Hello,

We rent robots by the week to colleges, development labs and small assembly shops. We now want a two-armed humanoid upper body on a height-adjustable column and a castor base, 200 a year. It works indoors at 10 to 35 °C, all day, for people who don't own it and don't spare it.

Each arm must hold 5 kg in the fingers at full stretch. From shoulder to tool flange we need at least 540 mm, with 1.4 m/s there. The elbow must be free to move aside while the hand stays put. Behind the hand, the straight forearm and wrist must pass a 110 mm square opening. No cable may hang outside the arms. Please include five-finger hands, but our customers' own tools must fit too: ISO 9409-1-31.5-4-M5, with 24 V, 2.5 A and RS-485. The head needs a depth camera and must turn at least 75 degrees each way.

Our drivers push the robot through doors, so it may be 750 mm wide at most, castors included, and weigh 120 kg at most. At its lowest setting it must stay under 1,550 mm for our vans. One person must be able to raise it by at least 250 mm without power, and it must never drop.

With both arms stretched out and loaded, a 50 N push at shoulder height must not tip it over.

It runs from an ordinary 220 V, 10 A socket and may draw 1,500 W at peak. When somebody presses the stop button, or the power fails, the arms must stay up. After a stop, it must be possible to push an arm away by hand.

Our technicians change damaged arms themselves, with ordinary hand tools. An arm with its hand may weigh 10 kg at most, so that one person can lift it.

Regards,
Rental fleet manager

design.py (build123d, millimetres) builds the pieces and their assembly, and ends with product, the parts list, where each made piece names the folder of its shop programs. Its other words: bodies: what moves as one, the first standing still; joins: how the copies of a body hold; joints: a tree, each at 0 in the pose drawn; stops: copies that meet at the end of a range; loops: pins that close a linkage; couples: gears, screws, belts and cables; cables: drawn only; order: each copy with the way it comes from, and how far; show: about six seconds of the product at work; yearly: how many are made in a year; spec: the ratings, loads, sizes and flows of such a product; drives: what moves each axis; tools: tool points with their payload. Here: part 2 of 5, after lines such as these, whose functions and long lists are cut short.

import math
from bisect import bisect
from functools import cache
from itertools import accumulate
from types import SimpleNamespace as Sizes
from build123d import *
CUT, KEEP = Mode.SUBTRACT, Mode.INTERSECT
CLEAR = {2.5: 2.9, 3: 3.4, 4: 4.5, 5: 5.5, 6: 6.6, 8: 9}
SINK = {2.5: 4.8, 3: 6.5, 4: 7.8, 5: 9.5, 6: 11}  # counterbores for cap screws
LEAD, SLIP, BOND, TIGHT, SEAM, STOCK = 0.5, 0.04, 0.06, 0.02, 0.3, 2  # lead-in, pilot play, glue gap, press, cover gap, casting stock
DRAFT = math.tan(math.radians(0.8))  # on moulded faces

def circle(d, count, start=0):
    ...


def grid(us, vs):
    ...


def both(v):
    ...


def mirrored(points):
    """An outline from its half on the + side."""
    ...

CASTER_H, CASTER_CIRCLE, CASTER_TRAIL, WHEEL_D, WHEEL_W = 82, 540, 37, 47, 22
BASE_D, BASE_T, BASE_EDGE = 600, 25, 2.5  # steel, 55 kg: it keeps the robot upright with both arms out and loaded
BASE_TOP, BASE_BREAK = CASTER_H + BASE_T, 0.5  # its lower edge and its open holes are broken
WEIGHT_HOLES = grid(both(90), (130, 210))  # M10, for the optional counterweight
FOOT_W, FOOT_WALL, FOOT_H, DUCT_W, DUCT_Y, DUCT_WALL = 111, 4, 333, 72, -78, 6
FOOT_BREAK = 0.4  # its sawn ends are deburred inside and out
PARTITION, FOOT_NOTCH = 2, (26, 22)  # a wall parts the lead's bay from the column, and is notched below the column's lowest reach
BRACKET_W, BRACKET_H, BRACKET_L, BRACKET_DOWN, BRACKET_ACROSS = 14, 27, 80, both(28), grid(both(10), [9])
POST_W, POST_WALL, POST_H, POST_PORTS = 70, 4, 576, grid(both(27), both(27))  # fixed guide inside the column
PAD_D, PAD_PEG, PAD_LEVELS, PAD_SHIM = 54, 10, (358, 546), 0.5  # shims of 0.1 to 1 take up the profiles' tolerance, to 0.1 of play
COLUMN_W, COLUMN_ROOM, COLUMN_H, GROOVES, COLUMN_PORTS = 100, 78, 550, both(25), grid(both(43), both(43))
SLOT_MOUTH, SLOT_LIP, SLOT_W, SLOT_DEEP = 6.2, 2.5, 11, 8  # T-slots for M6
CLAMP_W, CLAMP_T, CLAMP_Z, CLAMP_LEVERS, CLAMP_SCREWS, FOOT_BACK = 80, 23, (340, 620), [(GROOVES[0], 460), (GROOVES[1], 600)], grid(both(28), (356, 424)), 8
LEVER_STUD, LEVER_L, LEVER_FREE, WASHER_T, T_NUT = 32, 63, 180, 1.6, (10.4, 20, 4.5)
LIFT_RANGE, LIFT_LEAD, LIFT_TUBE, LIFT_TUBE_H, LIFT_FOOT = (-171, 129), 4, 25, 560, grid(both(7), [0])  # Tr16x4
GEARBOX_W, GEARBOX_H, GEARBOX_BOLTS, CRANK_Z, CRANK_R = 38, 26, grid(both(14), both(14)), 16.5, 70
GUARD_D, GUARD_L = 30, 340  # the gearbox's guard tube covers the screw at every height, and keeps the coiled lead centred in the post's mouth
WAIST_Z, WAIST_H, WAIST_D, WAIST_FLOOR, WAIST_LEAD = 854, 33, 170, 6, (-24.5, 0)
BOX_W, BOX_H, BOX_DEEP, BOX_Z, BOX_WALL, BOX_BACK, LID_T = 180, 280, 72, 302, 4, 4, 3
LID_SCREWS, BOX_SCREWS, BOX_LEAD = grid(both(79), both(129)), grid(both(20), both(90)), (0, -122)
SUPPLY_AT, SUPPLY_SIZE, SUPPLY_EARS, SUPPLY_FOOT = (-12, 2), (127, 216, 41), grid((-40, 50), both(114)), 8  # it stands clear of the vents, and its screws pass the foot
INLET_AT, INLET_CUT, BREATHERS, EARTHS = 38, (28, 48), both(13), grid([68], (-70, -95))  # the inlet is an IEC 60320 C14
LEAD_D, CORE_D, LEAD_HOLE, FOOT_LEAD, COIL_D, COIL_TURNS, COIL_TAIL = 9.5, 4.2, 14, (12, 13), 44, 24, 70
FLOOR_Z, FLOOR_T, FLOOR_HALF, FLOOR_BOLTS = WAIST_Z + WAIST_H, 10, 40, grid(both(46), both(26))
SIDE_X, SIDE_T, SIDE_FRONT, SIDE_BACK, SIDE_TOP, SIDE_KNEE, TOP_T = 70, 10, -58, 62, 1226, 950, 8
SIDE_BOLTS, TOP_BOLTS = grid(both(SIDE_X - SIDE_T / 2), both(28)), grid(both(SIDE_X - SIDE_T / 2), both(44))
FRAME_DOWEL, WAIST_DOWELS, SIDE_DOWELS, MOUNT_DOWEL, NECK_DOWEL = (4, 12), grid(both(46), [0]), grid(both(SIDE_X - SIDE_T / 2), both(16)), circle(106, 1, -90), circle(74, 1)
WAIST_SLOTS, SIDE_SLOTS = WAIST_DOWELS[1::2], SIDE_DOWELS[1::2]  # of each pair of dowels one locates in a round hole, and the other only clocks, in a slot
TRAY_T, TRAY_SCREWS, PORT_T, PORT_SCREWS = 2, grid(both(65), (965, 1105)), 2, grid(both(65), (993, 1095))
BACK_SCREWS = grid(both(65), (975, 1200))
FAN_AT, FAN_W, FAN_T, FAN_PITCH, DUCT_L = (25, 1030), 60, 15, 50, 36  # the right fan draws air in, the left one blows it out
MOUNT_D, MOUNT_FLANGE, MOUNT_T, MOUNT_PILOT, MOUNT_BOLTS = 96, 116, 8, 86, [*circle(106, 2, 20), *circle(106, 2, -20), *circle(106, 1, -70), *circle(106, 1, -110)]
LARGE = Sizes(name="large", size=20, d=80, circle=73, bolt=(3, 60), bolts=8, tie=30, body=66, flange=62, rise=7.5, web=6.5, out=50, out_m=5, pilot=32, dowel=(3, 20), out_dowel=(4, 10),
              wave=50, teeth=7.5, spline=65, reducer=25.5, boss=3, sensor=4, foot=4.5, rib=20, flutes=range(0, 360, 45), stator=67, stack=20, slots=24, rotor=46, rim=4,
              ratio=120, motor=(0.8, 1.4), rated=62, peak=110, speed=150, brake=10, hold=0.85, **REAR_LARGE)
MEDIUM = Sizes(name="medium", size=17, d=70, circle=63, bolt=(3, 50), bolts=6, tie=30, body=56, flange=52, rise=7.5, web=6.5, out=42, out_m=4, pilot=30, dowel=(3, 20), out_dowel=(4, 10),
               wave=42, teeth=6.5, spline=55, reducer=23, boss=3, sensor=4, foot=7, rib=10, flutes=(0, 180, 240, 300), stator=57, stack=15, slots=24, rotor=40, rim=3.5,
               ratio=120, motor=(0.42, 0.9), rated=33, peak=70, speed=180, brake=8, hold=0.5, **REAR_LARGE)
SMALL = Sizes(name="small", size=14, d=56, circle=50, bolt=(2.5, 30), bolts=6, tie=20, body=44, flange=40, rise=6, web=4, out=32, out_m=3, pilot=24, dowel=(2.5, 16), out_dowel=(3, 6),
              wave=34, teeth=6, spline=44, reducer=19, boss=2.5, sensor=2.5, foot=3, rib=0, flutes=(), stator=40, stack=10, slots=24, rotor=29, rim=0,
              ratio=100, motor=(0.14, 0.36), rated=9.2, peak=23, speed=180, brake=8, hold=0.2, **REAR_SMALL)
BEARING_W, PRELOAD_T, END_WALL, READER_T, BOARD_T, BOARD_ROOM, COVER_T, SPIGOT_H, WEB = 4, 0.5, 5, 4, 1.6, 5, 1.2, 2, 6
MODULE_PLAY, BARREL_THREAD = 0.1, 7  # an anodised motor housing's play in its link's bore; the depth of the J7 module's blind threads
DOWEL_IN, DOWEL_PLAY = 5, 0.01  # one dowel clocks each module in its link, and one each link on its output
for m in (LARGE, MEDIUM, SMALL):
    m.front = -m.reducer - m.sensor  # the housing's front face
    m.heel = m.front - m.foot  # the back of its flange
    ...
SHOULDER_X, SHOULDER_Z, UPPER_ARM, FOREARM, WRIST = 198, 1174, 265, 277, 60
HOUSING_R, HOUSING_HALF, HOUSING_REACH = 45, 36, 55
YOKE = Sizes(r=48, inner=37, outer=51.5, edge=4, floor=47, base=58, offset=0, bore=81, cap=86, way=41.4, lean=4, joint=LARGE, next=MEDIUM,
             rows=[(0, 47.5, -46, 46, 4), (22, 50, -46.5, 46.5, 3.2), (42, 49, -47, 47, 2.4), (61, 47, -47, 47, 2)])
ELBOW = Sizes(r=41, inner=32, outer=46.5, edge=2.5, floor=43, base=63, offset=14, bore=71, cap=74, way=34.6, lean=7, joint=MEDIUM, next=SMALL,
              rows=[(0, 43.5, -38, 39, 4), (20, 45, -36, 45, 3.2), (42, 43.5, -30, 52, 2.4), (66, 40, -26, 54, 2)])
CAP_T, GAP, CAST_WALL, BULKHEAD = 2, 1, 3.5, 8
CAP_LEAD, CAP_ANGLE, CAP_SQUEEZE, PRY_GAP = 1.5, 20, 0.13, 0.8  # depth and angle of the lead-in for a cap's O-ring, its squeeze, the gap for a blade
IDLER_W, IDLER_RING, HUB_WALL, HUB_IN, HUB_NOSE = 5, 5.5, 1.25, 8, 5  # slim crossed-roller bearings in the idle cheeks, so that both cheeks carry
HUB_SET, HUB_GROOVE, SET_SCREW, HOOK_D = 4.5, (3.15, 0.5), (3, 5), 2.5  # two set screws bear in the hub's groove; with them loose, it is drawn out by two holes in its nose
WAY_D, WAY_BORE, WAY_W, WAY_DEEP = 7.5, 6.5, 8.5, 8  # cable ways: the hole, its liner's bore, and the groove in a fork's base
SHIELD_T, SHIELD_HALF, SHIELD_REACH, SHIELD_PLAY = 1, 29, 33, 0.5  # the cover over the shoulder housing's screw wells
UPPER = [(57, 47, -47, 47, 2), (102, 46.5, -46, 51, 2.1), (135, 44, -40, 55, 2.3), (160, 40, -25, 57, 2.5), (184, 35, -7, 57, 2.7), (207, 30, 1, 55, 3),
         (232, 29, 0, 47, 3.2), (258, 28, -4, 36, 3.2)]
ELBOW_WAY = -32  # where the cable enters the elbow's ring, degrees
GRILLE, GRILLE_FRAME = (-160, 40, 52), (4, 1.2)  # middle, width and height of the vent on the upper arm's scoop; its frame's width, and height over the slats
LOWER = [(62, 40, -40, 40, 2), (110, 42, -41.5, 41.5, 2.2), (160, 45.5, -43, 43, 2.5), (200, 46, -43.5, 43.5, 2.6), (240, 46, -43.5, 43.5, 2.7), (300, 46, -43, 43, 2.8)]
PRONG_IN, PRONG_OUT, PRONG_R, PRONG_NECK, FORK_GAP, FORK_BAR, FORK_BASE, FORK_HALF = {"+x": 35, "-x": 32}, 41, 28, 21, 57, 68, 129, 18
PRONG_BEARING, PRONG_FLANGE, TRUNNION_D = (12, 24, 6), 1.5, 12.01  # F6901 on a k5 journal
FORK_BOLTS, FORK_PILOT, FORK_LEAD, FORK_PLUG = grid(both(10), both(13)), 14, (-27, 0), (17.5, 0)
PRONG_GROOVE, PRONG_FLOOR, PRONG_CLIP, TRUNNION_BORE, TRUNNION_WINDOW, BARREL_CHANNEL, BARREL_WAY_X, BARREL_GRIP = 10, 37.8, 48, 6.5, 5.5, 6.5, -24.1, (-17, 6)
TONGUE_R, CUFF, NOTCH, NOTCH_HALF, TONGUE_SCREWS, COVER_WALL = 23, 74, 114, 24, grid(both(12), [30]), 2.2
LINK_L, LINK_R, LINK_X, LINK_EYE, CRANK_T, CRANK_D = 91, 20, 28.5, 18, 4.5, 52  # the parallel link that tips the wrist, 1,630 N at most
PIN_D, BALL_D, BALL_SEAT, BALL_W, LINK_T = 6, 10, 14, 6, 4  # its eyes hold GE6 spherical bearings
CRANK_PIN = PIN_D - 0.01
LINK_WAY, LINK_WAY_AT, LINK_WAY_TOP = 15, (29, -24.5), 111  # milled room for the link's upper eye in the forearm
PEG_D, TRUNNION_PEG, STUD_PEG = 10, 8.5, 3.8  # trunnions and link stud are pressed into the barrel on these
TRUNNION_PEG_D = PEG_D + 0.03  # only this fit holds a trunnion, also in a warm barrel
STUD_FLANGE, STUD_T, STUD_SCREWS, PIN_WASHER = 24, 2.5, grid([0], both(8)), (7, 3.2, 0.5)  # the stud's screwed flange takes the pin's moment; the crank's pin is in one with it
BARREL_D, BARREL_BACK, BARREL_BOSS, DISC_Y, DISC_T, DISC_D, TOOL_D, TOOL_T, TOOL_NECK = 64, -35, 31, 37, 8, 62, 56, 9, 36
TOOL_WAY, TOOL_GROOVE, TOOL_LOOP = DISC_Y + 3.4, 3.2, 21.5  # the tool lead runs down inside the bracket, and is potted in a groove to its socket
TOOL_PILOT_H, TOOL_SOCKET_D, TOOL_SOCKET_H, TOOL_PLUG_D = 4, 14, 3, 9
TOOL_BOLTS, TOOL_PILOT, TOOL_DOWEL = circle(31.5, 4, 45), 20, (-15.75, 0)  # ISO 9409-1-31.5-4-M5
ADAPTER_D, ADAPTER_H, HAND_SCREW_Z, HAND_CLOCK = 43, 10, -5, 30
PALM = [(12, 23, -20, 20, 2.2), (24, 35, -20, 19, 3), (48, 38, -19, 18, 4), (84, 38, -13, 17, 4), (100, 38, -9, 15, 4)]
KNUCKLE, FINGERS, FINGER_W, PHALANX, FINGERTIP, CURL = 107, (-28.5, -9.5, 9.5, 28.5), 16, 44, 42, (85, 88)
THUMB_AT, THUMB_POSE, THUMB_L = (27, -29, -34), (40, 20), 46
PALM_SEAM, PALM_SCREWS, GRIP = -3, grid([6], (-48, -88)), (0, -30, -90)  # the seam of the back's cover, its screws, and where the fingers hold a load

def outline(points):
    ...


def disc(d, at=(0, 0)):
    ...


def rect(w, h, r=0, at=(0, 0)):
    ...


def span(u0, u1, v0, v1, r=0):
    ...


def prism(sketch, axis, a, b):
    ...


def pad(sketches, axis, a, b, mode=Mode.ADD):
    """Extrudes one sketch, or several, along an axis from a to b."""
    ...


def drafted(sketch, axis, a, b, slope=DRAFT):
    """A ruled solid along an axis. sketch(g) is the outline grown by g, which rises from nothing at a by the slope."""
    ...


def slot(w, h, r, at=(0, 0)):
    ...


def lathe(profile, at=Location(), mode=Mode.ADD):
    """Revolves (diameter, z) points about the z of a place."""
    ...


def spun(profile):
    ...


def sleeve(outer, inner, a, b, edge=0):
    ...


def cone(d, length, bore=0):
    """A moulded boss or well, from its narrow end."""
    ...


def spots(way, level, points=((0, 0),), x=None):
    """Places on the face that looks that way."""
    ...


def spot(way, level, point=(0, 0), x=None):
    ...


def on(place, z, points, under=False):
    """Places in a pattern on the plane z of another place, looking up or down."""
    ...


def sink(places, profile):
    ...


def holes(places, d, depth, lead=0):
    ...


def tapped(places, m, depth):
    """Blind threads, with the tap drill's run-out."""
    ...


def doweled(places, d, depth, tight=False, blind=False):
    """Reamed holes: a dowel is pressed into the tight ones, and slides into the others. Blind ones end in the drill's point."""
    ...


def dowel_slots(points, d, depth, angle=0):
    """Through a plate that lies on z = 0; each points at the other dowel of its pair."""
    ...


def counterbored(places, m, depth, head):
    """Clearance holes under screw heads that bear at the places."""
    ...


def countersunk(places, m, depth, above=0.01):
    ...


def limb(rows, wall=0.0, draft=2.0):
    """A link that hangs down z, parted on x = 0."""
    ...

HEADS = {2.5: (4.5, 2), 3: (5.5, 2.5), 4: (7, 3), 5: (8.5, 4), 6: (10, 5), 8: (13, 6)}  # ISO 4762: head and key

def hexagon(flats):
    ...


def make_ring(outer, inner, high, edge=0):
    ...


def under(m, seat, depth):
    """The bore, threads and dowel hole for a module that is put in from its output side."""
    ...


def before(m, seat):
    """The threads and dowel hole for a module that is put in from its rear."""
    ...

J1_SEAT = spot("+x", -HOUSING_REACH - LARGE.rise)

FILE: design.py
J2_SEAT = spot("+y", YOKE.inner - LARGE.rise, x="-x")
J3_SEAT = spot("+z", -YOKE.base - MEDIUM.rise, x="+y")
J4_OUTPUT = spot("+x", ELBOW.inner - MEDIUM.rise, x="+z")
J4_SEAT = J4_OUTPUT * Rot(0, 0, ELBOW_WAY)
J5_SEAT = spot("+z", -ELBOW.base - SMALL.rise, x="-x")
J5_OUTPUT = J5_SEAT * Rot(0, 0, 180)
J6_SEAT = spot("+x", LINK_X - CRANK_T - SMALL.rise, x="+z")
J7_SEAT = spot("+y", DISC_Y - SMALL.rise, x="-x")
J7_OUTPUT = spot("+y", DISC_Y - SMALL.rise, x="+z") * Rot(0, 0, 60)
CLOCK = Rot(0, 0, 30)  # turns an output's bolt circle clear of a cable way or pin
TO_YOKE = Rot(0, 0, 90)  # forks are drawn with their joint along x
SHOULDER_IDLER, ELBOW_IDLER = spot("-y", -HOUSING_HALF), spot("-x", GAP - ELBOW.inner, (0, -UPPER_ARM))


def set_screws(face, r):
    """Round an idler's hub, at a radius."""
    return [face * Rot(0, 0, turn) * spot("+x", r, (0, -HUB_SET)) for turn in (0, 90)]


def make_shoulder_housing():
    """Turns with J1, and holds the J2 module."""
    m, r, reach = LARGE, HOUSING_R, HOUSING_REACH
    with BuildPart() as p:
        pad(outline([(-reach, r), (-reach, -32), (-10, -r, r), (r, -r, r), (r, r, r)]), "y", -HOUSING_HALF, HOUSING_HALF)
        holes([spot("-y", -HOUSING_HALF)], m.d, HOUSING_HALF + YOKE.inner - m.rise, LEAD)
        holes([spot("+y", HOUSING_HALF)], m.flange + 2, HOUSING_HALF)
        before(m, J2_SEAT)
        pad(span(-reach + 6, -30, -6, 6, 5.5), "y", -HOUSING_HALF, 6, CUT)  # cable way
        holes([spot("-x", -reach)], m.spigot, 4, LEAD)
        holes([spot("-x", -reach)], 13, 12)
        counterbored(on(J1_SEAT, m.rise + WEB, m.output), m.out_m, WEB, reach + r)
        doweled(on(J1_SEAT, m.rise, m.out_clock, True), m.out_dowel[0], reach - 25)
        holes(set_screws(SHOULDER_IDLER, r), SET_SCREW[0], r - m.d / 2 + 1)
    return p.part


def make_shoulder_cover():
    """It closes the wells of the housing's six screws. A peg in each locates it; it lies on transfer tape, and peels off for service."""
    ring = lambda inner: prism(disc(2 * (HOUSING_R + SHIELD_T)) - disc(2 * inner), "y", -HOUSING_HALF, HOUSING_HALF)
    with BuildPart() as p:
        pad(span(*both(SHIELD_HALF), *both(SHIELD_REACH), 6), "x", 0, 2 * HOUSING_R)
        add(ring(HOUSING_R), mode=KEEP)
        add([prism(disc(SINK[LARGE.out_m] - SHIELD_PLAY, at), "x", 0, 2 * HOUSING_R) & ring(LARGE.d / 2 + 0.5) for at in LARGE.output])
    return p.part


def cheeks(f):
    """A fork's barrel, along x, drafted from the parting."""
    edge = 2 * (f.r - f.outer * math.tan(math.radians(1.4)))
    return spot("+x", 0) * spun([(0, -f.outer), (edge, -f.outer, f.edge), (2 * f.r, 0), (edge, f.outer, f.edge), (0, f.outer)])


def way_mouth(f):
    """Where the cable way leaves the base. It leans outward, so that it stays inside the cheek."""
    return Pos(f.way, f.offset, -f.base) * Rot(0, 180 + f.lean, 0)


def way_length(f):
    """From the base to the room under the cap."""
    return round(f.base - math.sqrt((f.bore / 2) ** 2 - f.offset ** 2))


def plug_circle(f):
    """The radius at which the tool lead's plug lies under the cap, between the screws' heads and the cap's skirt."""
    return round((f.joint.out + HEADS[f.joint.out_m][0] + f.bore) / 4 - 1)


def cap_bore(place, d, depth):
    """With a slow lead-in for the O-ring."""
    sink([place], [(0, 0), (d + 2 * CAP_LEAD * math.tan(math.radians(CAP_ANGLE)), 0), (d, -CAP_LEAD), (d, -depth), (0, -depth)])


def make_fork(f, drilled=True):
    """Shoulder yoke and elbow fork: driven from the +x cheek; the module goes in through the other, which then takes its bearing."""
    m, low, foot = f.joint, f.next, Pos(0, f.offset, 0)
    web = WEB if low is MEDIUM else WEB - 1
    with BuildPart() as p:
        add(cheeks(f))
        add(limb(f.rows))
        pad(rect(130, 130), "z", -f.base, -f.base - 5, CUT)
        pad(span(-f.inner, f.inner, -f.floor, 60), "y", -60, 60, CUT)
        cap_bore(spot("-x", -f.outer), f.bore + BOND / 2, f.outer)
        cap_bore(spot("+x", f.outer), f.bore, f.outer - f.inner - WEB)
        holes([spot("+x", f.inner + WEB)], m.spigot, WEB)
        holes(on(spot("+x", f.inner + WEB, x="+z"), 0, m.output), CLEAR[m.out_m], WEB)
        doweled(on(spot("+x", f.inner + WEB, x="+z"), 0, m.out_clock), m.out_dowel[0], WEB)
        doweled(on(foot, -f.floor, low.out_clock), low.out_dowel[0], f.base - f.floor)
        holes([foot * spot("-z", -f.base)], low.spigot, f.base - f.floor, LEAD)
        if low is MEDIUM:
            counterbored(on(foot, web - f.base, low.output), low.out_m, web, f.base - f.floor)
        else:
            holes(on(foot, -f.floor, [(0, 0)]), 50, f.base - f.floor - web)
            holes(on(foot, web - f.base, low.output), CLEAR[low.out_m], web)
        # cable way from the cap to the next joint
        pad(foot * span(0, f.way + WAY_D / 2 - 0.25, *both(WAY_W / 2), WAY_W / 2), "z", -f.base, WAY_DEEP - f.base, CUT)
        if drilled:
            end = -way_length(f) - WAY_DEEP
            sink([way_mouth(f)], [(0, 1), (WAY_D, 1), (WAY_D, end), (0, end - 0.3 * WAY_D)])
    return p.part


def make_shoulder_yoke():
    return make_fork(YOKE)


def make_elbow_fork():
    return make_fork(ELBOW)


def make_way_liner(f):
    """It lines the way from the groove to the room under the cap; z = 0 is its lower end."""
    return make_ring(WAY_D - BOND, WAY_BORE, way_length(f) - WAY_DEEP - 1, 0.2)


def idler_size(f):
    """Bore, outside and width of the idle cheek's bearing."""
    return f.bore - 2 * IDLER_RING, f.bore, IDLER_W


def hub_groove(f):
    """For the set screws: its outer side, width and diameter."""
    return HUB_GROOVE[0] / 2 - HUB_SET, HUB_GROOVE[0], f.joint.d - 2 * HUB_GROOVE[1]


def idler_hub_profile(f, grooved=True):
    """z = 0 is the link's face; the collar stops in the lead-in of the module's bore. The harness passes inside."""
    d, journal, face, (side, wide, root) = f.joint.d - SLIP, idler_size(f)[0] - BOND / 2, 2 * GAP, hub_groove(f)
    bore, stop, nose = idler_size(f)[0] - 2 * HUB_WALL, -SLIP / 2 - LEAD, face + IDLER_W + HUB_NOSE
    groove = [(d, side - wide), (root, side - wide), (root, side), (d, side)] * grooved
    return [(d - 5, -HUB_IN), (d, -HUB_IN, -0.3), *groove, (d, stop), (d + 0.6, stop + 0.3), (d + 0.6, 0.4), (journal + 2.6, 0.4), (journal + 2.6, face), (journal, face),
            (journal, nose, -0.3), (bore, nose, -0.3), (bore, -1.5, -0.5), (d - 5, -1.5)]


def hook_holes(f):
    return [spot(way, s * idler_size(f)[0] / 2, (0, 2 * GAP + IDLER_W + HUB_NOSE / 2)) for way, s in (("+x", 1), ("-x", -1))]


def make_idler_hub(f):
    with BuildPart() as p:
        lathe(idler_hub_profile(f))
        holes(hook_holes(f), HOOK_D, 2 * HUB_WALL)
    return p.part


def cap_groove(cord):
    """The O-ring's groove in a cap's skirt, behind the bore's lead-in: its upper side, width and depth."""
    return -CAP_LEAD - 0.3, 2 if cord > 1 else 1.3, round((1 - CAP_SQUEEZE) * cord, 2)


def cap_profile(outer, bore, cord, grooved=True):
    top, wide, deep = cap_groove(cord)
    skirt, root, end = bore - 0.1, bore - 2 * deep, top - wide - 0.6 * cord
    groove = [(skirt, top - wide), (root, top - wide), (root, top), (skirt, top)] * grooved
    return [(0, CAP_T), (0, 0.4), (root - 2, 0.4), (root - 2, end), (skirt, end, -0.3), *groove, (skirt, 0), (outer, 0, -0.4), (outer, CAP_T, 1.5)]


def pry_edge(outer, bore):
    return max(bore / 2 + 0.1, outer / 2 - 2)


def make_cap(outer, bore, cord):
    """It is pushed in on a greased O-ring; a blade in the notch under its rim lifts it out."""
    with BuildPart() as p:
        lathe(cap_profile(outer, bore, cord))
        pad(span(-20, 20, -outer, -pry_edge(outer, bore)), "z", 0, PRY_GAP, CUT)
    return p.part


@cache
def upper_skin():
    return limb(UPPER)


def elbow_ring(half):
    """The strap round the elbow, drafted from the parting."""
    edge = 2 * (ELBOW.r - half * math.tan(math.radians(1.5)))
    return spot("+x", 0, (0, -UPPER_ARM)) * spun([(0, -half), (edge, -half), (2 * ELBOW.r, 0), (edge, half), (0, half)])


@cache
def upper_room():
    """The cored hollow, with the bulkhead for J3 left standing."""
    seat = J3_SEAT.position.Z + MEDIUM.seat
    bulkhead = spun(sleeve(120, MEDIUM.body - 3 * STOCK, seat - BULKHEAD, seat + STOCK))
    return limb(UPPER, CAST_WALL).cut(bulkhead, prism(disc(2 * ELBOW.r - 3, (0, -UPPER_ARM)), "x", -50, 50))


def grille_outline(less=0):
    middle, wide, high = GRILLE
    return rect(wide - less, high - less, 12 - less / 2, (0, middle))


def make_upper_arm():
    m, half, ring = MEDIUM, ELBOW.inner - GAP, Pos(0, 0, -UPPER_ARM)
    with BuildPart() as p:
        add(upper_skin())
        add(elbow_ring(half))
        add(upper_room(), mode=CUT)
        pad(rect(120, 120), "z", -YOKE.base - GAP, -50, CUT)
        holes(on(J3_SEAT, m.seat + STOCK + 1, [(0, 0)]), m.d + 2, STOCK + 1)
        under(m, J3_SEAT, BULKHEAD)
        holes([ring * spot("-x", -half)], m.d, half + ELBOW.inner - m.rise, LEAD)
        holes([ring * spot("+x", half)], m.flange + 2, half)
        before(m, ring * J4_SEAT)
        holes(set_screws(ELBOW_IDLER, ELBOW.r), SET_SCREW[0], ELBOW.r - m.d / 2 + 1)
        add(elbow_way(), mode=CUT)
        pad(grille_outline(), "y", -60, 8, CUT)
    return p.part


def elbow_way():
    """Cored cable way from the hollow into the ring."""
    return prism(Pos(0, -UPPER_ARM) * Rot(0, 0, ELBOW_WAY) * span(-7, 7, 20, 50, 4), "x", -19, -4)


def make_arm_grille():
    middle, wide, high = GRILLE
    with BuildPart() as p:
        pad(grille_outline(0.3), "y", -60, 8)
        add(upper_skin(), mode=KEEP)
        add(limb(UPPER, CAST_WALL), mode=CUT)
        add(prism(grille_outline(2 * GRILLE_FRAME[0]), "y", -60, 8).cut(limb(UPPER, GRILLE_FRAME[1])), mode=CUT)
        pad([rect(wide - 16, 2, 0.9, (0, middle + z)) for z in range(-15, 16, 5)], "y", -60, 8, CUT)
    return p.part


@cache
def lower_skin():
    return limb(LOWER)


@cache
def lower_room():
    """The cored hollow, with the bulkheads for J5 and for the wrist fork left standing."""
    seat, base = J5_SEAT.position.Z + SMALL.seat, FORK_BASE - FOREARM
    walls = spun(sleeve(120, SMALL.body - 3 * STOCK, seat - 6, seat + STOCK)), spun(sleeve(120, 0, base - STOCK, base + 6))
    return limb(LOWER, CAST_WALL).cut(*walls)


def cuff_line(gap):
    """The seam between forearm and wrist covers, seen along x."""
    half, notch, cuff = NOTCH_HALF - gap, NOTCH - gap - FOREARM, CUFF - gap - FOREARM
    return [(60, cuff), (half, cuff, 8 + gap), (half, notch, 14 - gap), (-half, notch, 14 - gap), (-half, cuff, 8 + gap), (-60, cuff)]


def make_forearm():
    m, base = SMALL, FORK_BASE - FOREARM
    with BuildPart() as p:
        add(lower_skin())
        add(lower_room(), mode=CUT)
        pad(outline([*cuff_line(0), (-60, -320), (60, -320)]), "x", -60, 60, CUT)
        pad(rect(120, 120), "z", -ELBOW.base - GAP, -50, CUT)
        holes(on(J5_SEAT, m.seat + STOCK + 1, [(0, 0)]), m.d + 2, STOCK + 1)
        under(m, J5_SEAT, 6)
        holes([spot("-z", base - STOCK - 1)], 66, STOCK + 1)
        holes([spot("-z", base)], FORK_PILOT, 6, LEAD)
        holes([spot("-z", base, FORK_LEAD)], 9, 6)
        counterbored(spots("+z", base + 5, FORK_BOLTS), 4, 5, 2)
        pad(disc(LINK_WAY, LINK_WAY_AT), "z", CUFF - 1 - FOREARM, LINK_WAY_TOP - FOREARM, CUT)
    return p.part


def wrist_cover_edge():
    def edge(g):
        r, mouth = TONGUE_R + g, FORK_GAP + 1 - FOREARM - g
        return outline([*cuff_line(SEAM / 2 - g), (-60, mouth), (-r, mouth, 14), (-r, -FOREARM - r, r - 0.1), (r, -FOREARM - r, r - 0.1), (r, mouth, 14), (60, mouth)])
    return drafted(edge, "x", SEAM / 2, 50, -DRAFT)


def tongue_screws(x):
    return spots("+x", x, [(y, w - FOREARM) for y, w in TONGUE_SCREWS])


def make_wrist_cover():
    """Two of these close the forearm's end and run out over the prongs."""
    with BuildPart() as p:
        add(wrist_cover_edge() & lower_skin())
        add(limb(LOWER, COVER_WALL), mode=CUT)
        pad(span(-PRONG_R - 1, PRONG_R + 1, -320, 40 - FOREARM) + span(-PRONG_NECK - 1, PRONG_NECK + 1, -320, FORK_BAR + 1 - FOREARM), "x", 20, PRONG_OUT, CUT)
        add([at * cone(8.5, 3) for at in tongue_screws(PRONG_OUT)])
        countersunk(tongue_screws(PRONG_OUT + 4), 3, 5, 3)
    return p.part


def flange_seat(way):
    """A prong's bearing lies flush with its inner face."""
    return PRONG_IN[way] + PRONG_BEARING[2] - PRONG_FLANGE

def make_wrist_fork():
    """Holds the J6 module across the forearm, and the wrist between its prongs. The origin is the wrist's centre."""
    m, seat, r, neck = SMALL, Pos(0, 0, LINK_L) * J6_SEAT, PRONG_R, PRONG_NECK
    with BuildPart() as p:
        pad(outline(mirrored([(r, -r, r), (r, 22, 30), (neck, 38, 20), (neck, FORK_BAR)])), "x", -PRONG_OUT, PRONG_OUT)
        pad(outline(mirrored([(neck, FORK_GAP), (neck, FORK_GAP + 6, 10), (32, LINK_L - 12, 20), (32, LINK_L + 16, 20), (22, FORK_BASE)])), "x", -FORK_HALF, FORK_HALF)
        pad(span(-PRONG_IN["-x"], PRONG_IN["+x"], -50, FORK_GAP, 6.5), "y", -40, 40, CUT)
        pad(span(LINK_X - 1, PRONG_IN["+x"], 30, LINK_L), "y", -40, -9, CUT)  # way for the link
        lathe([(0, 0), (FORK_PILOT - SLIP, 0), (FORK_PILOT - SLIP, SPIGOT_H), (0, SPIGOT_H)], Pos(0, 0, FORK_BASE))
        tapped(spots("+z", FORK_BASE, FORK_BOLTS), 4, 8)
        holes(on(seat, 30, [(0, 0)]), m.d + 1, 30 - m.seat)
        holes(on(seat, m.seat, [(0, 0)]), m.body, 45, LEAD)
        holes(on(seat, m.seat, m.mounting), m.bolt[0], seat.position.X + m.seat + FORK_HALF)
        doweled(on(seat, m.seat, m.clock), m.dowel[0], seat.position.X + m.seat + FORK_HALF, tight=True)
        for way, s in (("+x", 1), ("-x", -1)):
            holes([spot(way, s * PRONG_OUT)], PRONG_BEARING[1] + 3, PRONG_OUT - flange_seat(way))
            holes([spot(way, s * flange_seat(way))], PRONG_BEARING[1] - TIGHT / 2, PRONG_BEARING[2], 0.3)
            holes(spots(way, s * PRONG_OUT, TONGUE_SCREWS), 3, PRONG_OUT - PRONG_IN[way])
        pad(span(*both(PRONG_GROOVE / 2), 0, LINK_L), "x", -PRONG_OUT, -PRONG_FLOOR, CUT)
    return p.part


PIN_TOP = CRANK_T + BALL_W - 0.1  # the washer clamps the ball


def wrist_crank_profile(top=CRANK_T):
    return [(SMALL.spigot, 0, -0.3), (CRANK_D, 0, -0.3), (CRANK_D, top), (SMALL.spigot, top)]


def make_wrist_crank(stock=0):
    """Its pin is ground to g6: the link's ball slides on by hand, and a screw and washer clamp it."""
    pin = CRANK_PIN + stock
    with BuildPart() as p:
        lathe(wrist_crank_profile())
        lathe([(0, CRANK_T), (pin, CRANK_T), (pin, PIN_TOP, 0 if stock else -0.3), (0, PIN_TOP)], Pos(0, LINK_R))
        tapped([spot("+z", PIN_TOP, (0, LINK_R))], 3, 6.5)
        doweled(on(CLOCK, CRANK_T, SMALL.out_clock), SMALL.out_dowel[0], CRANK_T)
        countersunk(on(CLOCK, CRANK_T, SMALL.output), 3, CRANK_T)
    return p.part


def make_wrist_link():
    with BuildPart() as p:
        pad([disc(LINK_EYE), disc(LINK_EYE, (0, LINK_L)), span(-4, 4, 0, LINK_L)], "z", 0, LINK_T)
        fillet([e for e in p.edges().filter_by(Axis.Z) if abs(abs(e.center().X) - 4) < 0.01], 4)
        holes(spots("+z", LINK_T, [(0, 0), (0, LINK_L)]), BALL_SEAT - TIGHT, LINK_T)
    return p.part


def make_ball_joint(outer):
    """One ring of a spherical bearing; z = 0 is the inner ring's face."""
    with BuildPart() as p:
        if outer:
            lathe(sleeve(BALL_SEAT, PIN_D, *both(LINK_T / 2), 0.2), Pos(0, 0, BALL_W / 2))
        with Locations((0, 0, BALL_W / 2)):
            Sphere(BALL_D / 2, mode=CUT if outer else Mode.ADD)
        lathe(sleeve(2 * BALL_SEAT, PIN_D, 0, BALL_W), mode=KEEP)
    return p.part


def link_stud_profile(stock=0):
    """z = 0 is the flange's face, flush with the barrel; peg and pin are ground, the pin to k5."""
    pin, end = PIN_D + 0.01 + stock, -STUD_T - STUD_PEG
    return [(0, end), (PEG_D + stock, end, -0.4 - stock / 2), (PEG_D + stock, -STUD_T), (STUD_FLANGE, -STUD_T, -0.3), (STUD_FLANGE, 0, -0.2), (pin, 0), (pin, BALL_W, -0.4 - stock / 2), (0, BALL_W)]


def make_link_stud():
    with BuildPart() as p:
        lathe(link_stud_profile())
        countersunk(spots("+z", 0, STUD_SCREWS), 3, STUD_T)
    return p.part


def wrist_barrel_profile():
    m, front, seat = SMALL, DISC_Y - GAP, DISC_Y - SMALL.rise + SMALL.seat
    return [(0, BARREL_BACK), (BARREL_D, BARREL_BACK, 5), (BARREL_D, front, -LEAD), (m.d + 1, front, -LEAD), (m.d + 1, seat), (m.body, seat, -LEAD), (m.body, BARREL_BACK + 2), (0, BARREL_BACK + 2)]


BARREL_WAY = spot("+y", DISC_Y - SMALL.rise + SMALL.seat, (BARREL_WAY_X, 0))  # from the module's seat, past the trunnion, to the slot in the module's cover
BARREL_WAY_L, STUD_AT = SMALL.seat - SMALL.top + BOARD_ROOM + COVER_T, spot("+x", LINK_X, (-LINK_R, 0))


def make_wrist_barrel(drilled=True):
    """Tips with J6, and holds the J7 module."""
    m = SMALL
    with BuildPart() as p:
        lathe(wrist_barrel_profile(), spot("+y", 0))
        tapped(on(J7_SEAT, m.seat, m.mounting), m.bolt[0], BARREL_THREAD)
        doweled(on(J7_SEAT, m.seat, m.clock), m.dowel[0], DOWEL_IN + 1, tight=True, blind=True)
        pad(outline([(-45, -25), (5, -25), (5, -7.5, 3), (-7.5, -7.5, 7.5), (-7.5, 7.5, 7.5), (5, 7.5, 3), (5, 25), (-45, 25)]), "x", LINK_X, 40, CUT)
        for way, s in (("+x", 1), ("-x", -1)):
            pad(span(-45, 40, -20, 20), "x", s * BARREL_BOSS, s * 40, CUT)
            doweled([spot(way, s * BARREL_BOSS)], PEG_D, 11, tight=True)
        holes([STUD_AT], STUD_FLANGE + 0.2, STUD_T)
        doweled([STUD_AT], PEG_D, 8, tight=True)
        holes(on(STUD_AT, 0, STUD_SCREWS), 3, 10)
        if drilled:
            sink([BARREL_WAY], [(0, 0), (BARREL_CHANNEL, 0), (BARREL_CHANNEL, -BARREL_WAY_L), (0, -BARREL_WAY_L - 0.3 * BARREL_CHANNEL)])
    return p.part


def journal_length(way):
    return PRONG_IN[way] + PRONG_BEARING[2] - BARREL_BOSS


def trunnion_profile(way, stock=0):
    """z = 0 bears on the barrel; the peg below, the bearing's journal above. The one on -x is hollow, with a rounded mouth."""
    top, (bore, head, mouth) = journal_length(way), (0, 2, 0) if way == "+x" else (TRUNNION_BORE, 1, 2.5)
    return [(bore, -TRUNNION_PEG), (TRUNNION_PEG_D + stock, -TRUNNION_PEG, -0.5 - stock / 2), (TRUNNION_PEG_D + stock, 0), (TRUNNION_D + stock, 0, -0.3 - stock / 2), (TRUNNION_D + stock, top), (14.6, top),
            (14.6, top + head, -0.3), (bore, top + head, mouth)]


def make_trunnion():
    with BuildPart() as p:
        lathe(trunnion_profile("+x"))
        tapped([spot("+z", journal_length("+x") + 2)], 4, 6)  # for a puller
    return p.part


def make_hollow_trunnion():
    """The harness leaves its peg through a window, toward the barrel's channel."""
    with BuildPart() as p:
        lathe(trunnion_profile("-x"))
        pad(span(-PEG_D, 0, *both(TRUNNION_WINDOW / 2)), "z", -TRUNNION_PEG, TRUNNION_WINDOW - TRUNNION_PEG, CUT)
    return p.part


def make_tool_bracket():
    """Turns with J7, and carries the tool flange. Its round disc and straight neck pass the prongs at every angle."""
    m, top, r, neck, floor = SMALL, DISC_Y + DISC_T, TOOL_D / 2, TOOL_NECK / 2, TOOL_PILOT_H + TOOL_SOCKET_H
    with BuildPart() as p:
        pad([disc(DISC_D), span(-neck, neck, 0, -WRIST)], "y", DISC_Y, top)
        fillet([e for e in p.edges().filter_by(Axis.Y) if -DISC_D / 2 < e.center().Z < -neck], 3.5)
        pad(outline([(-r, -r, r), (r, -r, r), (r, 12, r), (neck, 28, 12), (neck, top), (-neck, top), (-neck, 28, 12), (-r, 12, r)]), "z", -WRIST, TOOL_T - WRIST)
        cap_bore(spot("+y", top), DISC_D - 8, DISC_T - 3)
        holes([spot("+y", top)], m.spigot, DISC_T)
        holes(on(J7_OUTPUT, m.rise + 3, m.output), CLEAR[m.out_m], 3)
        doweled(on(J7_OUTPUT, m.rise + 3, m.out_clock), m.out_dowel[0], 3)
        holes([spot("-z", -WRIST)], TOOL_PILOT, TOOL_PILOT_H, LEAD)
        holes([spot("-z", -WRIST)], TOOL_SOCKET_D, floor)
        holes(spots("-z", -WRIST, TOOL_BOLTS), 5, TOOL_T)
        doweled([spot("-z", -WRIST, TOOL_DOWEL)], 5, TOOL_T)
        # way for the tool lead
        holes([spot("-z", -WRIST, (0, TOOL_WAY))], 5.2, WRIST - 22)
        pad(span(*both(TOOL_GROOVE / 2), 0, TOOL_WAY), "z", -WRIST, floor - WRIST, CUT)
    return p.part


def make_tool_socket():
    """Four ring contacts, flush with the pilot's floor: 24 V, 0 V and RS-485."""
    return make_ring(TOOL_SOCKET_D - BOND, 0, TOOL_SOCKET_H)


def make_tool_plug():
    """Its four spring pins, drawn pressed in, meet the socket as the adapter is screwed on."""
    with BuildPart() as p:
        lathe(sleeve(TOOL_PLUG_D - BOND, 0, -ADAPTER_H, TOOL_PILOT_H - 1, 0.3))
        pad([disc(1, circle(2 * k, 1, 120 * k)[0]) for k in (0, 1.2, 2.4, 3.6)], "z", TOOL_PILOT_H - 1, TOOL_PILOT_H)
    return p.part


def adapter_profile():
    return [(TOOL_PLUG_D, -ADAPTER_H), (ADAPTER_D - 0.1, -ADAPTER_H, -LEAD), (ADAPTER_D - 0.1, 0, -0.3), (TOOL_PILOT - SLIP, 0), (TOOL_PILOT - SLIP, 3, -LEAD), (TOOL_PLUG_D, 3)]


def make_hand_adapter():
    with BuildPart() as p:
        lathe(adapter_profile())
        counterbored(spots("-z", -4.5, TOOL_BOLTS), 5, 4.5, ADAPTER_H)
        doweled([spot("+z", 0, TOOL_DOWEL)], 5, ADAPTER_H, tight=True)
        tapped(hand_screws(ADAPTER_D / 2), 3, 7)
    return p.part


def hand_screws(r):
    return [spot("+y", r, (0, HAND_SCREW_Z)), spot("-y", -r, (0, HAND_SCREW_Z))]


# ---- Five-finger hand, bought
def make_palm(side):
    x, y, z = THUMB_AT
    with BuildPart() as p:
        add(limb(PALM, draft=0))
        add(prism(span(-50, 50, -18, -KNUCKLE), "y", PALM_SEAM - 0.4, PALM_SEAM + 0.4).cut(limb(PALM, 0.6, 0)), mode=CUT)
        for way, x_face in (("+x", PALM[-1][1] - 1.5), ("-x", 1.5 - PALM[-1][1])):
            holes([at * Pos(0, 0, 3) for at in spots(way, x_face, PALM_SCREWS)], 4, 3)
            pad([hexagon(1.5).moved(Pos(*at)) for at in PALM_SCREWS], "x", x_face, 0.96 * x_face, CUT)
        lathe([(0, -16), (44, -16), (44, -13), (49, -11), (49, 0, -LEAD), (ADAPTER_D, 0), (ADAPTER_D, -ADAPTER_H - 1), (0, -ADAPTER_H - 1)])
        countersunk([Rot(0, 0, -side * HAND_CLOCK) * at for at in hand_screws(24)], 3, 4, 2)
        pad([span(u - 3, u + 3, -96, -KNUCKLE) for u in FINGERS], "y", -6, 6)
        for u in FINGERS:
            pad(disc(12, (0, -KNUCKLE)), "x", u - 3, u + 3)
            pad(disc(4, (0, -KNUCKLE)), "x", u - 7, u + 7)
        pad([rect(4, 10, 1.9, (u, -86)) for u in FINGERS], "y", 14.5, 20, CUT)
        holes([spot("+z", z + 14, (side * x, y))], 25, 28)
        for low, high in ((z + 14, z + 18), (z - 18, z - 14)):
            pad(span(side * (x - 12), side * (x + 5), y - 5, -10, 4), "z", low, high)
        pad(disc(4, (side * x, y)), "z", z - 14, z + 14)
    return p.part


def make_phalanx():
    with BuildPart() as p:
        pad(outline([(-6.5, 6.5, 6), (-8, -16, 20), (-6, 9 - PHALANX), (8, 9 - PHALANX), (10, -16, 20), (6.5, 6.5, 6)]), "x", -FINGER_W / 2, FINGER_W / 2)
        chamfer(p.faces().filter_by(Axis.X).edges(), 1.5)
        pad(span(-15, 15, -7.2, 10), "x", -3.1, 3.1, CUT)
        holes([spot("+x", 7.1)], 4.1, 14.2)
        pad(span(-6, 6, 12 - PHALANX, -PHALANX - 6, 5.9), "x", -3, 3)
        pad(disc(4, (0, -PHALANX)), "x", -6, 6)
    return p.part


def make_fingertip():
    with BuildPart() as p:
        pad(outline([(-6, 6, 5.5), (-8, -18, 20), (-7, -FINGERTIP, 5), (4, -FINGERTIP, 5), (8, -16, 30), (6, 6, 5.5)]), "x", -FINGER_W / 2 + 0.5, FINGER_W / 2 - 0.5)
        chamfer(p.faces().filter_by(Axis.X).edges(), 2)
        pad(span(-15, 15, -7.2, 10), "x", -3.1, 3.1, CUT)
        holes([spot("+x", 6.1)], 4.1, 12.2)
    return p.part


def make_thumb_base():
    """Swings about z; the thumb bends about the pin along x."""
    with BuildPart() as p:
        lathe(sleeve(22, 4.1, -13.8, 13.8, 2))
        pad(span(-6, -26, -6, 6, 5.9), "x", -3, 3)
        pad(disc(4, (-20, 0)), "x", -8, 8)
    return p.part


def make_thumb():
    with BuildPart() as p:
        pad(outline([(-7, 7, 6), (-11, -22, 30), (-6, -THUMB_L, 20), (16, -THUMB_L - 30, 5), (24, -THUMB_L - 21, 5), (9, -THUMB_L + 6, 20), (7, 7, 6)]), "x", -9.5, 9.5)
        chamfer(p.faces().filter_by(Axis.X).edges(), 2.5)
        pad(span(-15, 15, -9, 10), "x", -3.1, 3.1, CUT)
        holes([spot("+x", 8.1)], 4.1, 16.2)
    return p.part


# ---- Stand
def make_caster_plate():
    with BuildPart() as p:
        lathe([(0, CASTER_H + 15), (12, CASTER_H + 15, -1), (12, CASTER_H), (50, CASTER_H), (50, 76, -1), (20, 76), (20, 68), (30, 68), (30, 64.5), (0, 64.5)])
    return p.part


def make_caster_body():
    """Swivels; a star wheel lowers its foot to lock the stand."""
    axle = WHEEL_D / 2
    with BuildPart() as p:
        lathe([(0, 61), (66, 61), (66, 71, 5), (44, 71), (44, 75.9), (20.1, 75.9), (20.1, 68.05), (30.1, 68.05), (30.1, 64.4), (0, 64.4)])
        lathe([(0, 12), (54, 12, -1), (54, 16), (68, 16, -1), (68, 38, -1), (14, 38), (14, 43), (44, 46), (44, 49), (14, 52), (14, 62), (0, 62)])
        pad(outline([(-36, 30), (-30, 30), (-30, 62), (-24, 62), (-24, 69), (-36, 66, 4)]), "y", -12, 12)
        for y in both(WHEEL_W / 2 + 4):
            pad(outline([(10, 69), (10, 61), (22, 61, 3), (22, 16), (CASTER_TRAIL + 9, 12, 8), (CASTER_TRAIL + 9, 36, 8), (40, 50, 20), (33, 69, 12)]), "y", y - 3.5, y + 3.5)
        pad(disc(WHEEL_D + 2, (CASTER_TRAIL, axle)), "y", -WHEEL_W / 2 - 0.3, WHEEL_W / 2 + 0.3, CUT)
        pad(disc(10, (CASTER_TRAIL, axle)), "y", -20, 20)
    return p.part


def make_caster_wheel():
    return make_ring(WHEEL_D, 10.1, WHEEL_W, 1.5)


def base_holes():
    """Each pattern in the base plate, with its diameter."""
    brackets = grid(both((FOOT_W + BRACKET_W) / 2), BRACKET_DOWN)
    return [(circle(CASTER_CIRCLE, 4), 12), (WEIGHT_HOLES, 10), (brackets, 5), (POST_PORTS, CLEAR[8]), (LIFT_FOOT, CLEAR[5])]


def base_mouths():
    """The casters' and the counterweight's threads lie open, and are countersunk from both sides."""
    return [(spots("+z", BASE_T, points) + spots("-z", 0, points), d) for points, d in base_holes()[:2]]


def make_base_plate():
    with BuildPart() as p:
        pad(disc(BASE_D), "z", 0, BASE_T)
        chamfer(p.edges().sort_by(Axis.Z)[-1], BASE_EDGE)
        chamfer(p.edges().sort_by(Axis.Z)[0], BASE_BREAK)
        for points, d in base_holes():
            holes(spots("+z", BASE_T, points), d, BASE_T)
        for places, d in base_mouths():
            holes(places, d, 1, BASE_BREAK)
    return p.part


FOOT_REAR, CLAMP_FACE = FOOT_W / 2 - FOOT_WALL + FOOT_BACK, COLUMN_W / 2 + CLAMP_T


def foot_section():
    """Outline and hollows; the closed front bay is the way for the 48 V lead, and the thick back carries the clamp."""
    half, duct, room = FOOT_W / 2, DUCT_W / 2, FOOT_W / 2 - FOOT_WALL
    bay = mirrored([(duct - FOOT_WALL, DUCT_Y + DUCT_WALL, 1), (duct - FOOT_WALL, -room - PARTITION, 1)])
    return mirrored([(duct, DUCT_Y, 4), (duct, -half, 1), (half, -half, 4), (half, FOOT_REAR, 4)]), [quartered([(room, room, 1)]), bay]


def foot_notch():
    """In the partition's lower end: x from, x to, y from, y to."""
    room = FOOT_W / 2 - FOOT_WALL
    return FOOT_LEAD[0] - FOOT_NOTCH[0] / 2, FOOT_LEAD[0] + FOOT_NOTCH[0] / 2, -room - PARTITION, -room


def foot_holes():
    """Places, diameters and walls: for the brackets, the box, the lead and the clamp."""
    box_z = BOX_Z - BASE_TOP
    sides = spots("+x", FOOT_W / 2, BRACKET_ACROSS) + spots("-x", -FOOT_W / 2, BRACKET_ACROSS)
    return [(sides, CLEAR[5], FOOT_WALL), (spots("-y", DUCT_Y, [(x, z + box_z) for x, z in BOX_SCREWS]), 5, DUCT_WALL),
            ([spot("-y", DUCT_Y, (BOX_LEAD[0], BOX_LEAD[1] + box_z))], LEAD_HOLE, DUCT_WALL), (spots("+y", FOOT_REAR, [(x, z - BASE_TOP) for x, z in CLAMP_SCREWS]), 6, FOOT_BACK)]


def post_section():
    h, k = POST_W / 2, POST_W / 2 - POST_WALL
    corner = [(k, 20, 1), (20, 20, 5), (20, k, 1)]
    return [(h, -h, 3), (h, h, 3), (-h, h, 3), (-h, -h, 3)], [quartered(corner), *(port(at, 6.8) for at in POST_PORTS)]


def pad_places():
    return [Rot(0, 0, 90 * k) * spot("+x", POST_W / 2, (0, z)) for k in range(4) for z in PAD_LEVELS]


def quartered(points):
    return [(u * c - v * s, u * s + v * c, r) for c, s in ((1, 0), (0, 1), (-1, 0), (0, -1)) for u, v, r in points]


def port(at, d):
    """A round screw port in a profile."""
    return [(at[0] + u * d / 2, at[1] + v * d / 2, d / 2) for u, v in ((-1, -1), (1, -1), (1, 1), (-1, 1))]


def column_section():
    """Two T-slots a side take add-on modules; those at the back take the clamp's nuts too."""
    h, k = COLUMN_W / 2, COLUMN_ROOM / 2
    flank = [(h, SLOT_MOUTH / 2), (h - SLOT_LIP, SLOT_MOUTH / 2), (h - SLOT_LIP, SLOT_W / 2), (h - SLOT_DEEP, SLOT_W / 2)]
    slot = lambda v: [(u, v - w, 0) for u, w in flank] + [(u, v + w, 0) for u, w in flank[::-1]]
    void = quartered([(k + 3, -16.5, 1), (h - 3, -16.5, 1), (h - 3, 16.5, 1), (k + 3, 16.5, 1)])
    return quartered([*slot(GROOVES[0]), *slot(GROOVES[1]), (h, h, 3)]), [quartered([(k, k, 4)]), *(void[4 * i:4 * i + 4] for i in range(4)), *(port(at, 5) for at in COLUMN_PORTS)]


def profile_bar(cut, length):
    pad(outline(cut[0]), "z", 0, length)
    pad([outline(h) for h in cut[1]], "z", 0, length, CUT)


def make_foot():
    with BuildPart() as p:
        profile_bar(foot_section(), FOOT_H)
        chamfer(p.faces().filter_by(Axis.Z).edges(), FOOT_BREAK)
        pad(span(*foot_notch()), "z", 0, FOOT_NOTCH[1], CUT)
        for places, d, wall in foot_holes():
            holes(places, d, wall)
    return p.part


def make_post():
    with BuildPart() as p:
        profile_bar(post_section(), POST_H)
        holes(spots("-z", 0, POST_PORTS), 8, 20)
        holes(pad_places(), PAD_PEG, POST_WALL + 1)
        holes([spot("-y", -POST_W / 2, FOOT_LEAD)], LEAD_HOLE, POST_WALL + 1)
    return p.part


def make_column():
    with BuildPart() as p:
        profile_bar(column_section(), COLUMN_H)
        holes(spots("+z", COLUMN_H, COLUMN_PORTS), 6, 18)
    return p.part


def make_clamp_plate():
    """Drawn in place: its lower part is screwed to the foot, and its upper part lies on the column."""
    knee = BASE_TOP + FOOT_H + 1
    with BuildPart() as p:
        pad(span(*both(CLAMP_W / 2), *CLAMP_Z, 8), "y", COLUMN_W / 2, CLAMP_FACE)
        pad(span(*both(CLAMP_W), CLAMP_Z[0], knee), "y", COLUMN_W / 2, FOOT_REAR, CUT)
        holes(spots("+y", CLAMP_FACE, CLAMP_LEVERS), CLEAR[6], CLAMP_T)
        counterbored(spots("+y", FOOT_REAR + 8.5, CLAMP_SCREWS), 6, 8.5, CLAMP_T)
    return p.part


def make_clamp_lever():
    """z = 0 bears on its washer."""
    with BuildPart() as p:
        lathe([(0, -LEVER_STUD), (6, -LEVER_STUD, -0.7), (6, 0), (13.5, 0), (13.5, 6), (17.5, 7), (17.5, 28, 3), (0, 28)])
        pad(outline([(0, 16), (LEVER_L, 34, 2), (LEVER_L, 42, 2), (0, 27)]), "y", -5, 5)
    return p.part


def make_t_nut():
    """z = 0 bears on the slot's lips."""
    with BuildPart() as p:
        pad(rect(*T_NUT[:2], 1), "z", -T_NUT[2], 0)
        holes([spot("+z", 0)], 6, T_NUT[2])
    return p.part


def slide_pad_profile():
    top = (COLUMN_ROOM - POST_W) / 2 - PAD_SHIM - 0.1
    return [(0, -4.3), (PAD_PEG + 0.08, -4.3, -LEAD), (PAD_PEG + 0.08, 0), (PAD_D, 0), (PAD_D, top, -1), (0, top)]


def make_slide_pad():
    with BuildPart() as p:
        lathe(slide_pad_profile())
    return p.part


def make_pad_shim():
    return make_ring(PAD_D, PAD_PEG + 0.5, PAD_SHIM)


BRACKET = [(0, 0), (BRACKET_W, 0), (BRACKET_W, 17), (3, BRACKET_H), (0, BRACKET_H)]


def make_foot_bracket():
    with BuildPart() as p:
        pad(outline(BRACKET), "y", -BRACKET_L / 2, BRACKET_L / 2)
        counterbored(spots("+z", 11, grid([BRACKET_W / 2], BRACKET_DOWN)), 5, 11, BRACKET_H)
        counterbored(spots("+x", 8, BRACKET_ACROSS), 5, 8, BRACKET_W)
    return p.part


# The lift is a bought spindle unit: crank, bevel gearbox with load brake and guard tube, screw and nut tube. z = 0 is the gearbox's underside
def make_lift_gearbox():
    with BuildPart() as p:
        pad(rect(GEARBOX_W, GEARBOX_W, 3), "z", 0, GEARBOX_H)
        lathe([(LIFT_TUBE + 1, 0), (GUARD_D, 0), (GUARD_D, 12 - GUARD_L), (LIFT_TUBE + 2, -GUARD_L), (LIFT_TUBE + 1, -GUARD_L)])
        lathe([(0, 0), (16.1, 0), (16.1, 3), (22.1, 3), (22.1, 8.1), (17, 8.1), (17, 13), (0, 13)], mode=CUT)
        lathe([(0, 3.5), (17, 3.5), (17, 10.1), (10.1, 10.1), (10.1, 20), (0, 20)], spot("+y", 0, (0, CRANK_Z)), CUT)
        counterbored(spots("+z", 19, GEARBOX_BOLTS), 4, 19, GEARBOX_H)
    return p.part


def make_lift_crank():
    with BuildPart() as p:
        lathe([(0, 4), (7.8, 4), (15.8, 8), (15.8, 10.05), (10, 10.05), (10, 128), (0, 128)], spot("+y", 0))
        pad(span(-8, 8, -CRANK_R - 8, 8, 7.9), "y", 120, 130)
        lathe([(0, 0), (10, 0), (10, 6), (15, 8), (20, 60, 8), (0, 60)], spot("+y", 129, (0, -CRANK_R)))
    return p.part


def lift_nut_z():
    return BASE_TOP + LIFT_TUBE_H - WAIST_Z - WAIST_FLOOR


def make_lift_screw():
    stop = lift_nut_z() - 30 - LIFT_RANGE[1]
    with BuildPart() as p:
        lathe([(0, CRANK_Z - 4), (7.8, CRANK_Z - 4), (16.7, 8.05), (22, 8.05), (22, 3.05), (16, 3.05), (16, stop), (20, stop), (20, stop - 4), (0, stop - 4)])
    return p.part


def make_lift_tube():
    with BuildPart() as p:
        lathe([(0, 0), (LIFT_TUBE, 0), (LIFT_TUBE, LIFT_TUBE_H, -1), (16.1, LIFT_TUBE_H), (16.1, LIFT_TUBE_H - 30), (21, LIFT_TUBE_H - 30), (21, 16), (0, 16)])
        holes(spots("-z", 0, LIFT_FOOT), 5, 12)
    return p.part


def waist_profile():
    return [(GUARD_D + 1, 0, -LEAD), (WAIST_D, 0, -1.5), (WAIST_D, 26), (WAIST_D + 6, 27.5), (WAIST_D + 6, 30, -LEAD), (WAIST_D - 6, 30), (WAIST_D - 6, WAIST_H, -LEAD), (76, WAIST_H, -LEAD), (76, WAIST_FLOOR), (GUARD_D + 1, WAIST_FLOOR)]


def make_waist_flange():
    with BuildPart() as p:
        lathe(waist_profile())
        counterbored(spots("+z", 20, COLUMN_PORTS), 6, 20, WAIST_H)
        tapped(spots("+z", WAIST_H, FLOOR_BOLTS), 6, 14)
        doweled(spots("+z", WAIST_H, WAIST_DOWELS), FRAME_DOWEL[0], WAIST_H, tight=True)
        holes(spots("+z", WAIST_FLOOR, GEARBOX_BOLTS), 4, WAIST_FLOOR)
        holes([spot("+z", WAIST_FLOOR, WAIST_LEAD)], LEAD_D + 2, WAIST_FLOOR)
        pad(span(-6, 6, 30, 100), "z", WAIST_FLOOR + 10, WAIST_H, CUT)  # for the crank
    return p.part


def round_bottom(solid, r):
    return solid.fillet(r, solid.faces().sort_by(Axis.Z)[0].edges())


def box_outside(top):
    slope = math.tan(math.radians(1.2))
    return round_bottom(drafted(slot(BOX_W - 2 * slope * BOX_DEEP, BOX_H - 2 * slope * BOX_DEEP, 10 - slope * BOX_DEEP), "z", 0, top, slope), BOX_WALL + 3)


def box_inside(top):
    slope = math.tan(math.radians(1.5))

    def room(g):
        u, v = (size / 2 - BOX_WALL - slope * (BOX_DEEP - BOX_BACK) + g for size in (BOX_W, BOX_H))
        corner = [(u, v - 14, 3), (u - 14, v - 14, 7), (u - 14, v, 3)]
        return outline([(sx * a, sy * b, r) for sx, sy in ((1, 1), (-1, 1), (-1, -1), (1, -1)) for a, b, r in corner[::sx * sy]])
    return round_bottom(drafted(room, "z", BOX_BACK, top, slope), 2)


BOX_VENTS = grid(both(61), range(-45, 106, 15))


def make_box():
    """Lies on its back: y is up on the robot, z toward the lid."""
    with BuildPart() as p:
        add(box_outside(BOX_DEEP))
        add(box_inside(BOX_DEEP + 1), mode=CUT)
        tapped(spots("+z", BOX_DEEP, LID_SCREWS), 5, 12)
        countersunk(spots("+z", BOX_BACK, BOX_SCREWS), 5, BOX_BACK)
        holes(spots("+z", BOX_BACK, [(x + SUPPLY_AT[0], y + SUPPLY_AT[1]) for x, y in SUPPLY_EARS] + EARTHS), 4, BOX_BACK)
        holes([spot("+z", BOX_BACK, BOX_LEAD)], LEAD_HOLE, BOX_BACK)
        pad([rect(28, 6, 2.95, at) for at in BOX_VENTS], "z", 0, BOX_BACK + 1, CUT)
        pad(rect(INLET_CUT[1] + 22, INLET_CUT[0] + 12, 5, (0, INLET_AT)), "x", BOX_W / 2 - 1.5, BOX_W, CUT)
        pad(rect(INLET_CUT[1], INLET_CUT[0], 2.6, (0, INLET_AT)), "x", BOX_W / 2 - 8, BOX_W, CUT)
        holes(spots("+x", BOX_W / 2 - 1.5, grid(both(29), [INLET_AT])), 3, 6)
        pad(rect(56, 30, 5, (0, INLET_AT)), "y", -BOX_H, 1.5 - BOX_H / 2, CUT)
        holes(spots("-y", 1.5 - BOX_H / 2, grid(BREATHERS, [INLET_AT])), 12, 6)
    return p.part


def make_box_lid():
    with BuildPart() as p:
        pad(rect(BOX_W, BOX_H, 10), "z", 0, LID_T)
        holes(spots("+z", LID_T, LID_SCREWS), CLEAR[5], LID_T)
        holes([spot("+z", LID_T)], 4, LID_T)  # the earth stud lies flush under the paint
    return p.part

def make_supply():
    w, h, top = *SUPPLY_SIZE[:2], SUPPLY_FOOT + SUPPLY_SIZE[2]
    with BuildPart() as p:
        pad(rect(w, h, 2), "z", SUPPLY_FOOT, top)
        pad([rect(12, 16, 0, at) for at in SUPPLY_EARS], "z", 0, 2)
        pad([rect(12, 2, 0, (x, math.copysign(h / 2 - 1, y))) for x, y in SUPPLY_EARS], "z", 0, SUPPLY_FOOT)
        holes(spots("+z", 2, SUPPLY_EARS), CLEAR[4], 2)
        pad([rect(60, 10, 0, (0, y)) for y in both(h / 2 - 5)], "z", SUPPLY_FOOT + 24, top, CUT)  # terminal strips
        pad([rect(90, 3, 1.4, (0, y)) for y in range(-70, 71, 20)], "z", top - 1, top, CUT)
    return p.part


def make_inlet():
    """x is up the box; z = 0 bears on its wall."""
    with BuildPart() as p:
        pad(rect(66, 34, 4), "z", 0, 2)
        pad(rect(INLET_CUT[1] - 0.4, INLET_CUT[0] - 0.4, 2.6), "z", -26, 0)
        pad(rect(31, 28, 2, (-8.5, 0)), "z", 2, 8)
        pad(outline([(9, 2), (24, 2), (24, 4), (13, 8.5), (9, 5)]), "y", -10, 10)  # rocker
        pad(outline([(-20, -12), (-8, -12), (-3, -7), (-3, 7), (-8, 12), (-20, 12)]), "z", -10, 8, CUT)
        countersunk(spots("+z", 2, grid(both(29), [0])), 3, 2)
    return p.part


def make_breather():
    with BuildPart() as p:
        lathe([(9.4, -7), (11, -7), (12.8, -4.2), (12.8, -3.7), (11.8, -3.7), (11.8, 0), (22, 0), (22, 5.5, -1), (0, 5.5), (0, 4), (9.4, 4)])
        pad([rect(14, 2), rect(2, 14)], "z", -7, 0, CUT)  # four snap legs
        pad([rect(30, 3), rect(3, 30)], "z", 2, 3.5, CUT)
    return p.part


# ---- Torso frame and electronics
def make_frame_floor():
    with BuildPart() as p:
        pad(rect(2 * SIDE_X + 4, 2 * FLOOR_HALF, 4), "z", 0, FLOOR_T)
        holes(spots("+z", FLOOR_T, FLOOR_BOLTS), CLEAR[6], FLOOR_T)
        counterbored(spots("-z", 5.5, SIDE_BOLTS), 5, FLOOR_T, 5.5)
        doweled(spots("+z", FLOOR_T, WAIST_DOWELS[::2] + SIDE_DOWELS[::2]), FRAME_DOWEL[0], FLOOR_T)
        dowel_slots(WAIST_SLOTS, FRAME_DOWEL[0], FLOOR_T)
        dowel_slots(SIDE_SLOTS, FRAME_DOWEL[0], FLOOR_T, 90)
        holes([spot("+z", FLOOR_T, WAIST_LEAD)], 16, FLOOR_T)  # M16 x 1.5, for the gland
    return p.part


def side_threads():
    """The threads in a side plate's edges."""
    one = lambda points: [(0, v) for u, v in points if u > 0]
    return [(spots("-z", FLOOR_Z + FLOOR_T, one(SIDE_BOLTS)) + spots("+z", SIDE_TOP, one(TOP_BOLTS)), 5),
            (spots("-y", SIDE_FRONT, one(TRAY_SCREWS)) + spots("+y", SIDE_BACK, one(PORT_SCREWS + BACK_SCREWS)), 4)]


def side_dowels():
    """In a side plate's lower and upper edge."""
    along = [(0, v) for u, v in SIDE_DOWELS if u > 0]
    return spots("-z", FLOOR_Z + FLOOR_T, along) + spots("+z", SIDE_TOP, along)


def make_frame_side():
    """Drawn in place, on x = 0; both sides are alike."""
    low, half, fan = FLOOR_Z + FLOOR_T, SIDE_T / 2, [(FAN_AT[0] + u, FAN_AT[1] + v) for u, v in grid(both(FAN_PITCH / 2), both(FAN_PITCH / 2))]
    with BuildPart() as p:
        pad(outline([(-FLOOR_HALF, low), (FLOOR_HALF, low), (SIDE_BACK, SIDE_KNEE), (SIDE_BACK, SIDE_TOP), (SIDE_FRONT, SIDE_TOP), (SIDE_FRONT, SIDE_KNEE)]), "x", -half, half)
        holes([spot("+x", half, (0, SHOULDER_Z))], MOUNT_PILOT, SIDE_T)
        holes(spots("+x", half, [(u, v + SHOULDER_Z) for u, v in MOUNT_BOLTS]), 5, SIDE_T)
        doweled(spots("+x", half, [(u, v + SHOULDER_Z) for u, v in MOUNT_DOWEL]), FRAME_DOWEL[0], SIDE_T, tight=True)
        doweled(side_dowels(), FRAME_DOWEL[0], 8, tight=True, blind=True)
        holes([spot("+x", half, FAN_AT)], FAN_W - 4, SIDE_T)
        holes(spots("+x", half, fan), 4, SIDE_T)
        pad([span(-36, 38, 925, 985, 10), span(-40, -14, 1000, 1100, 10)], "x", -half, half, CUT)
        for places, m in side_threads():
            tapped(places, m, 11)
    return p.part
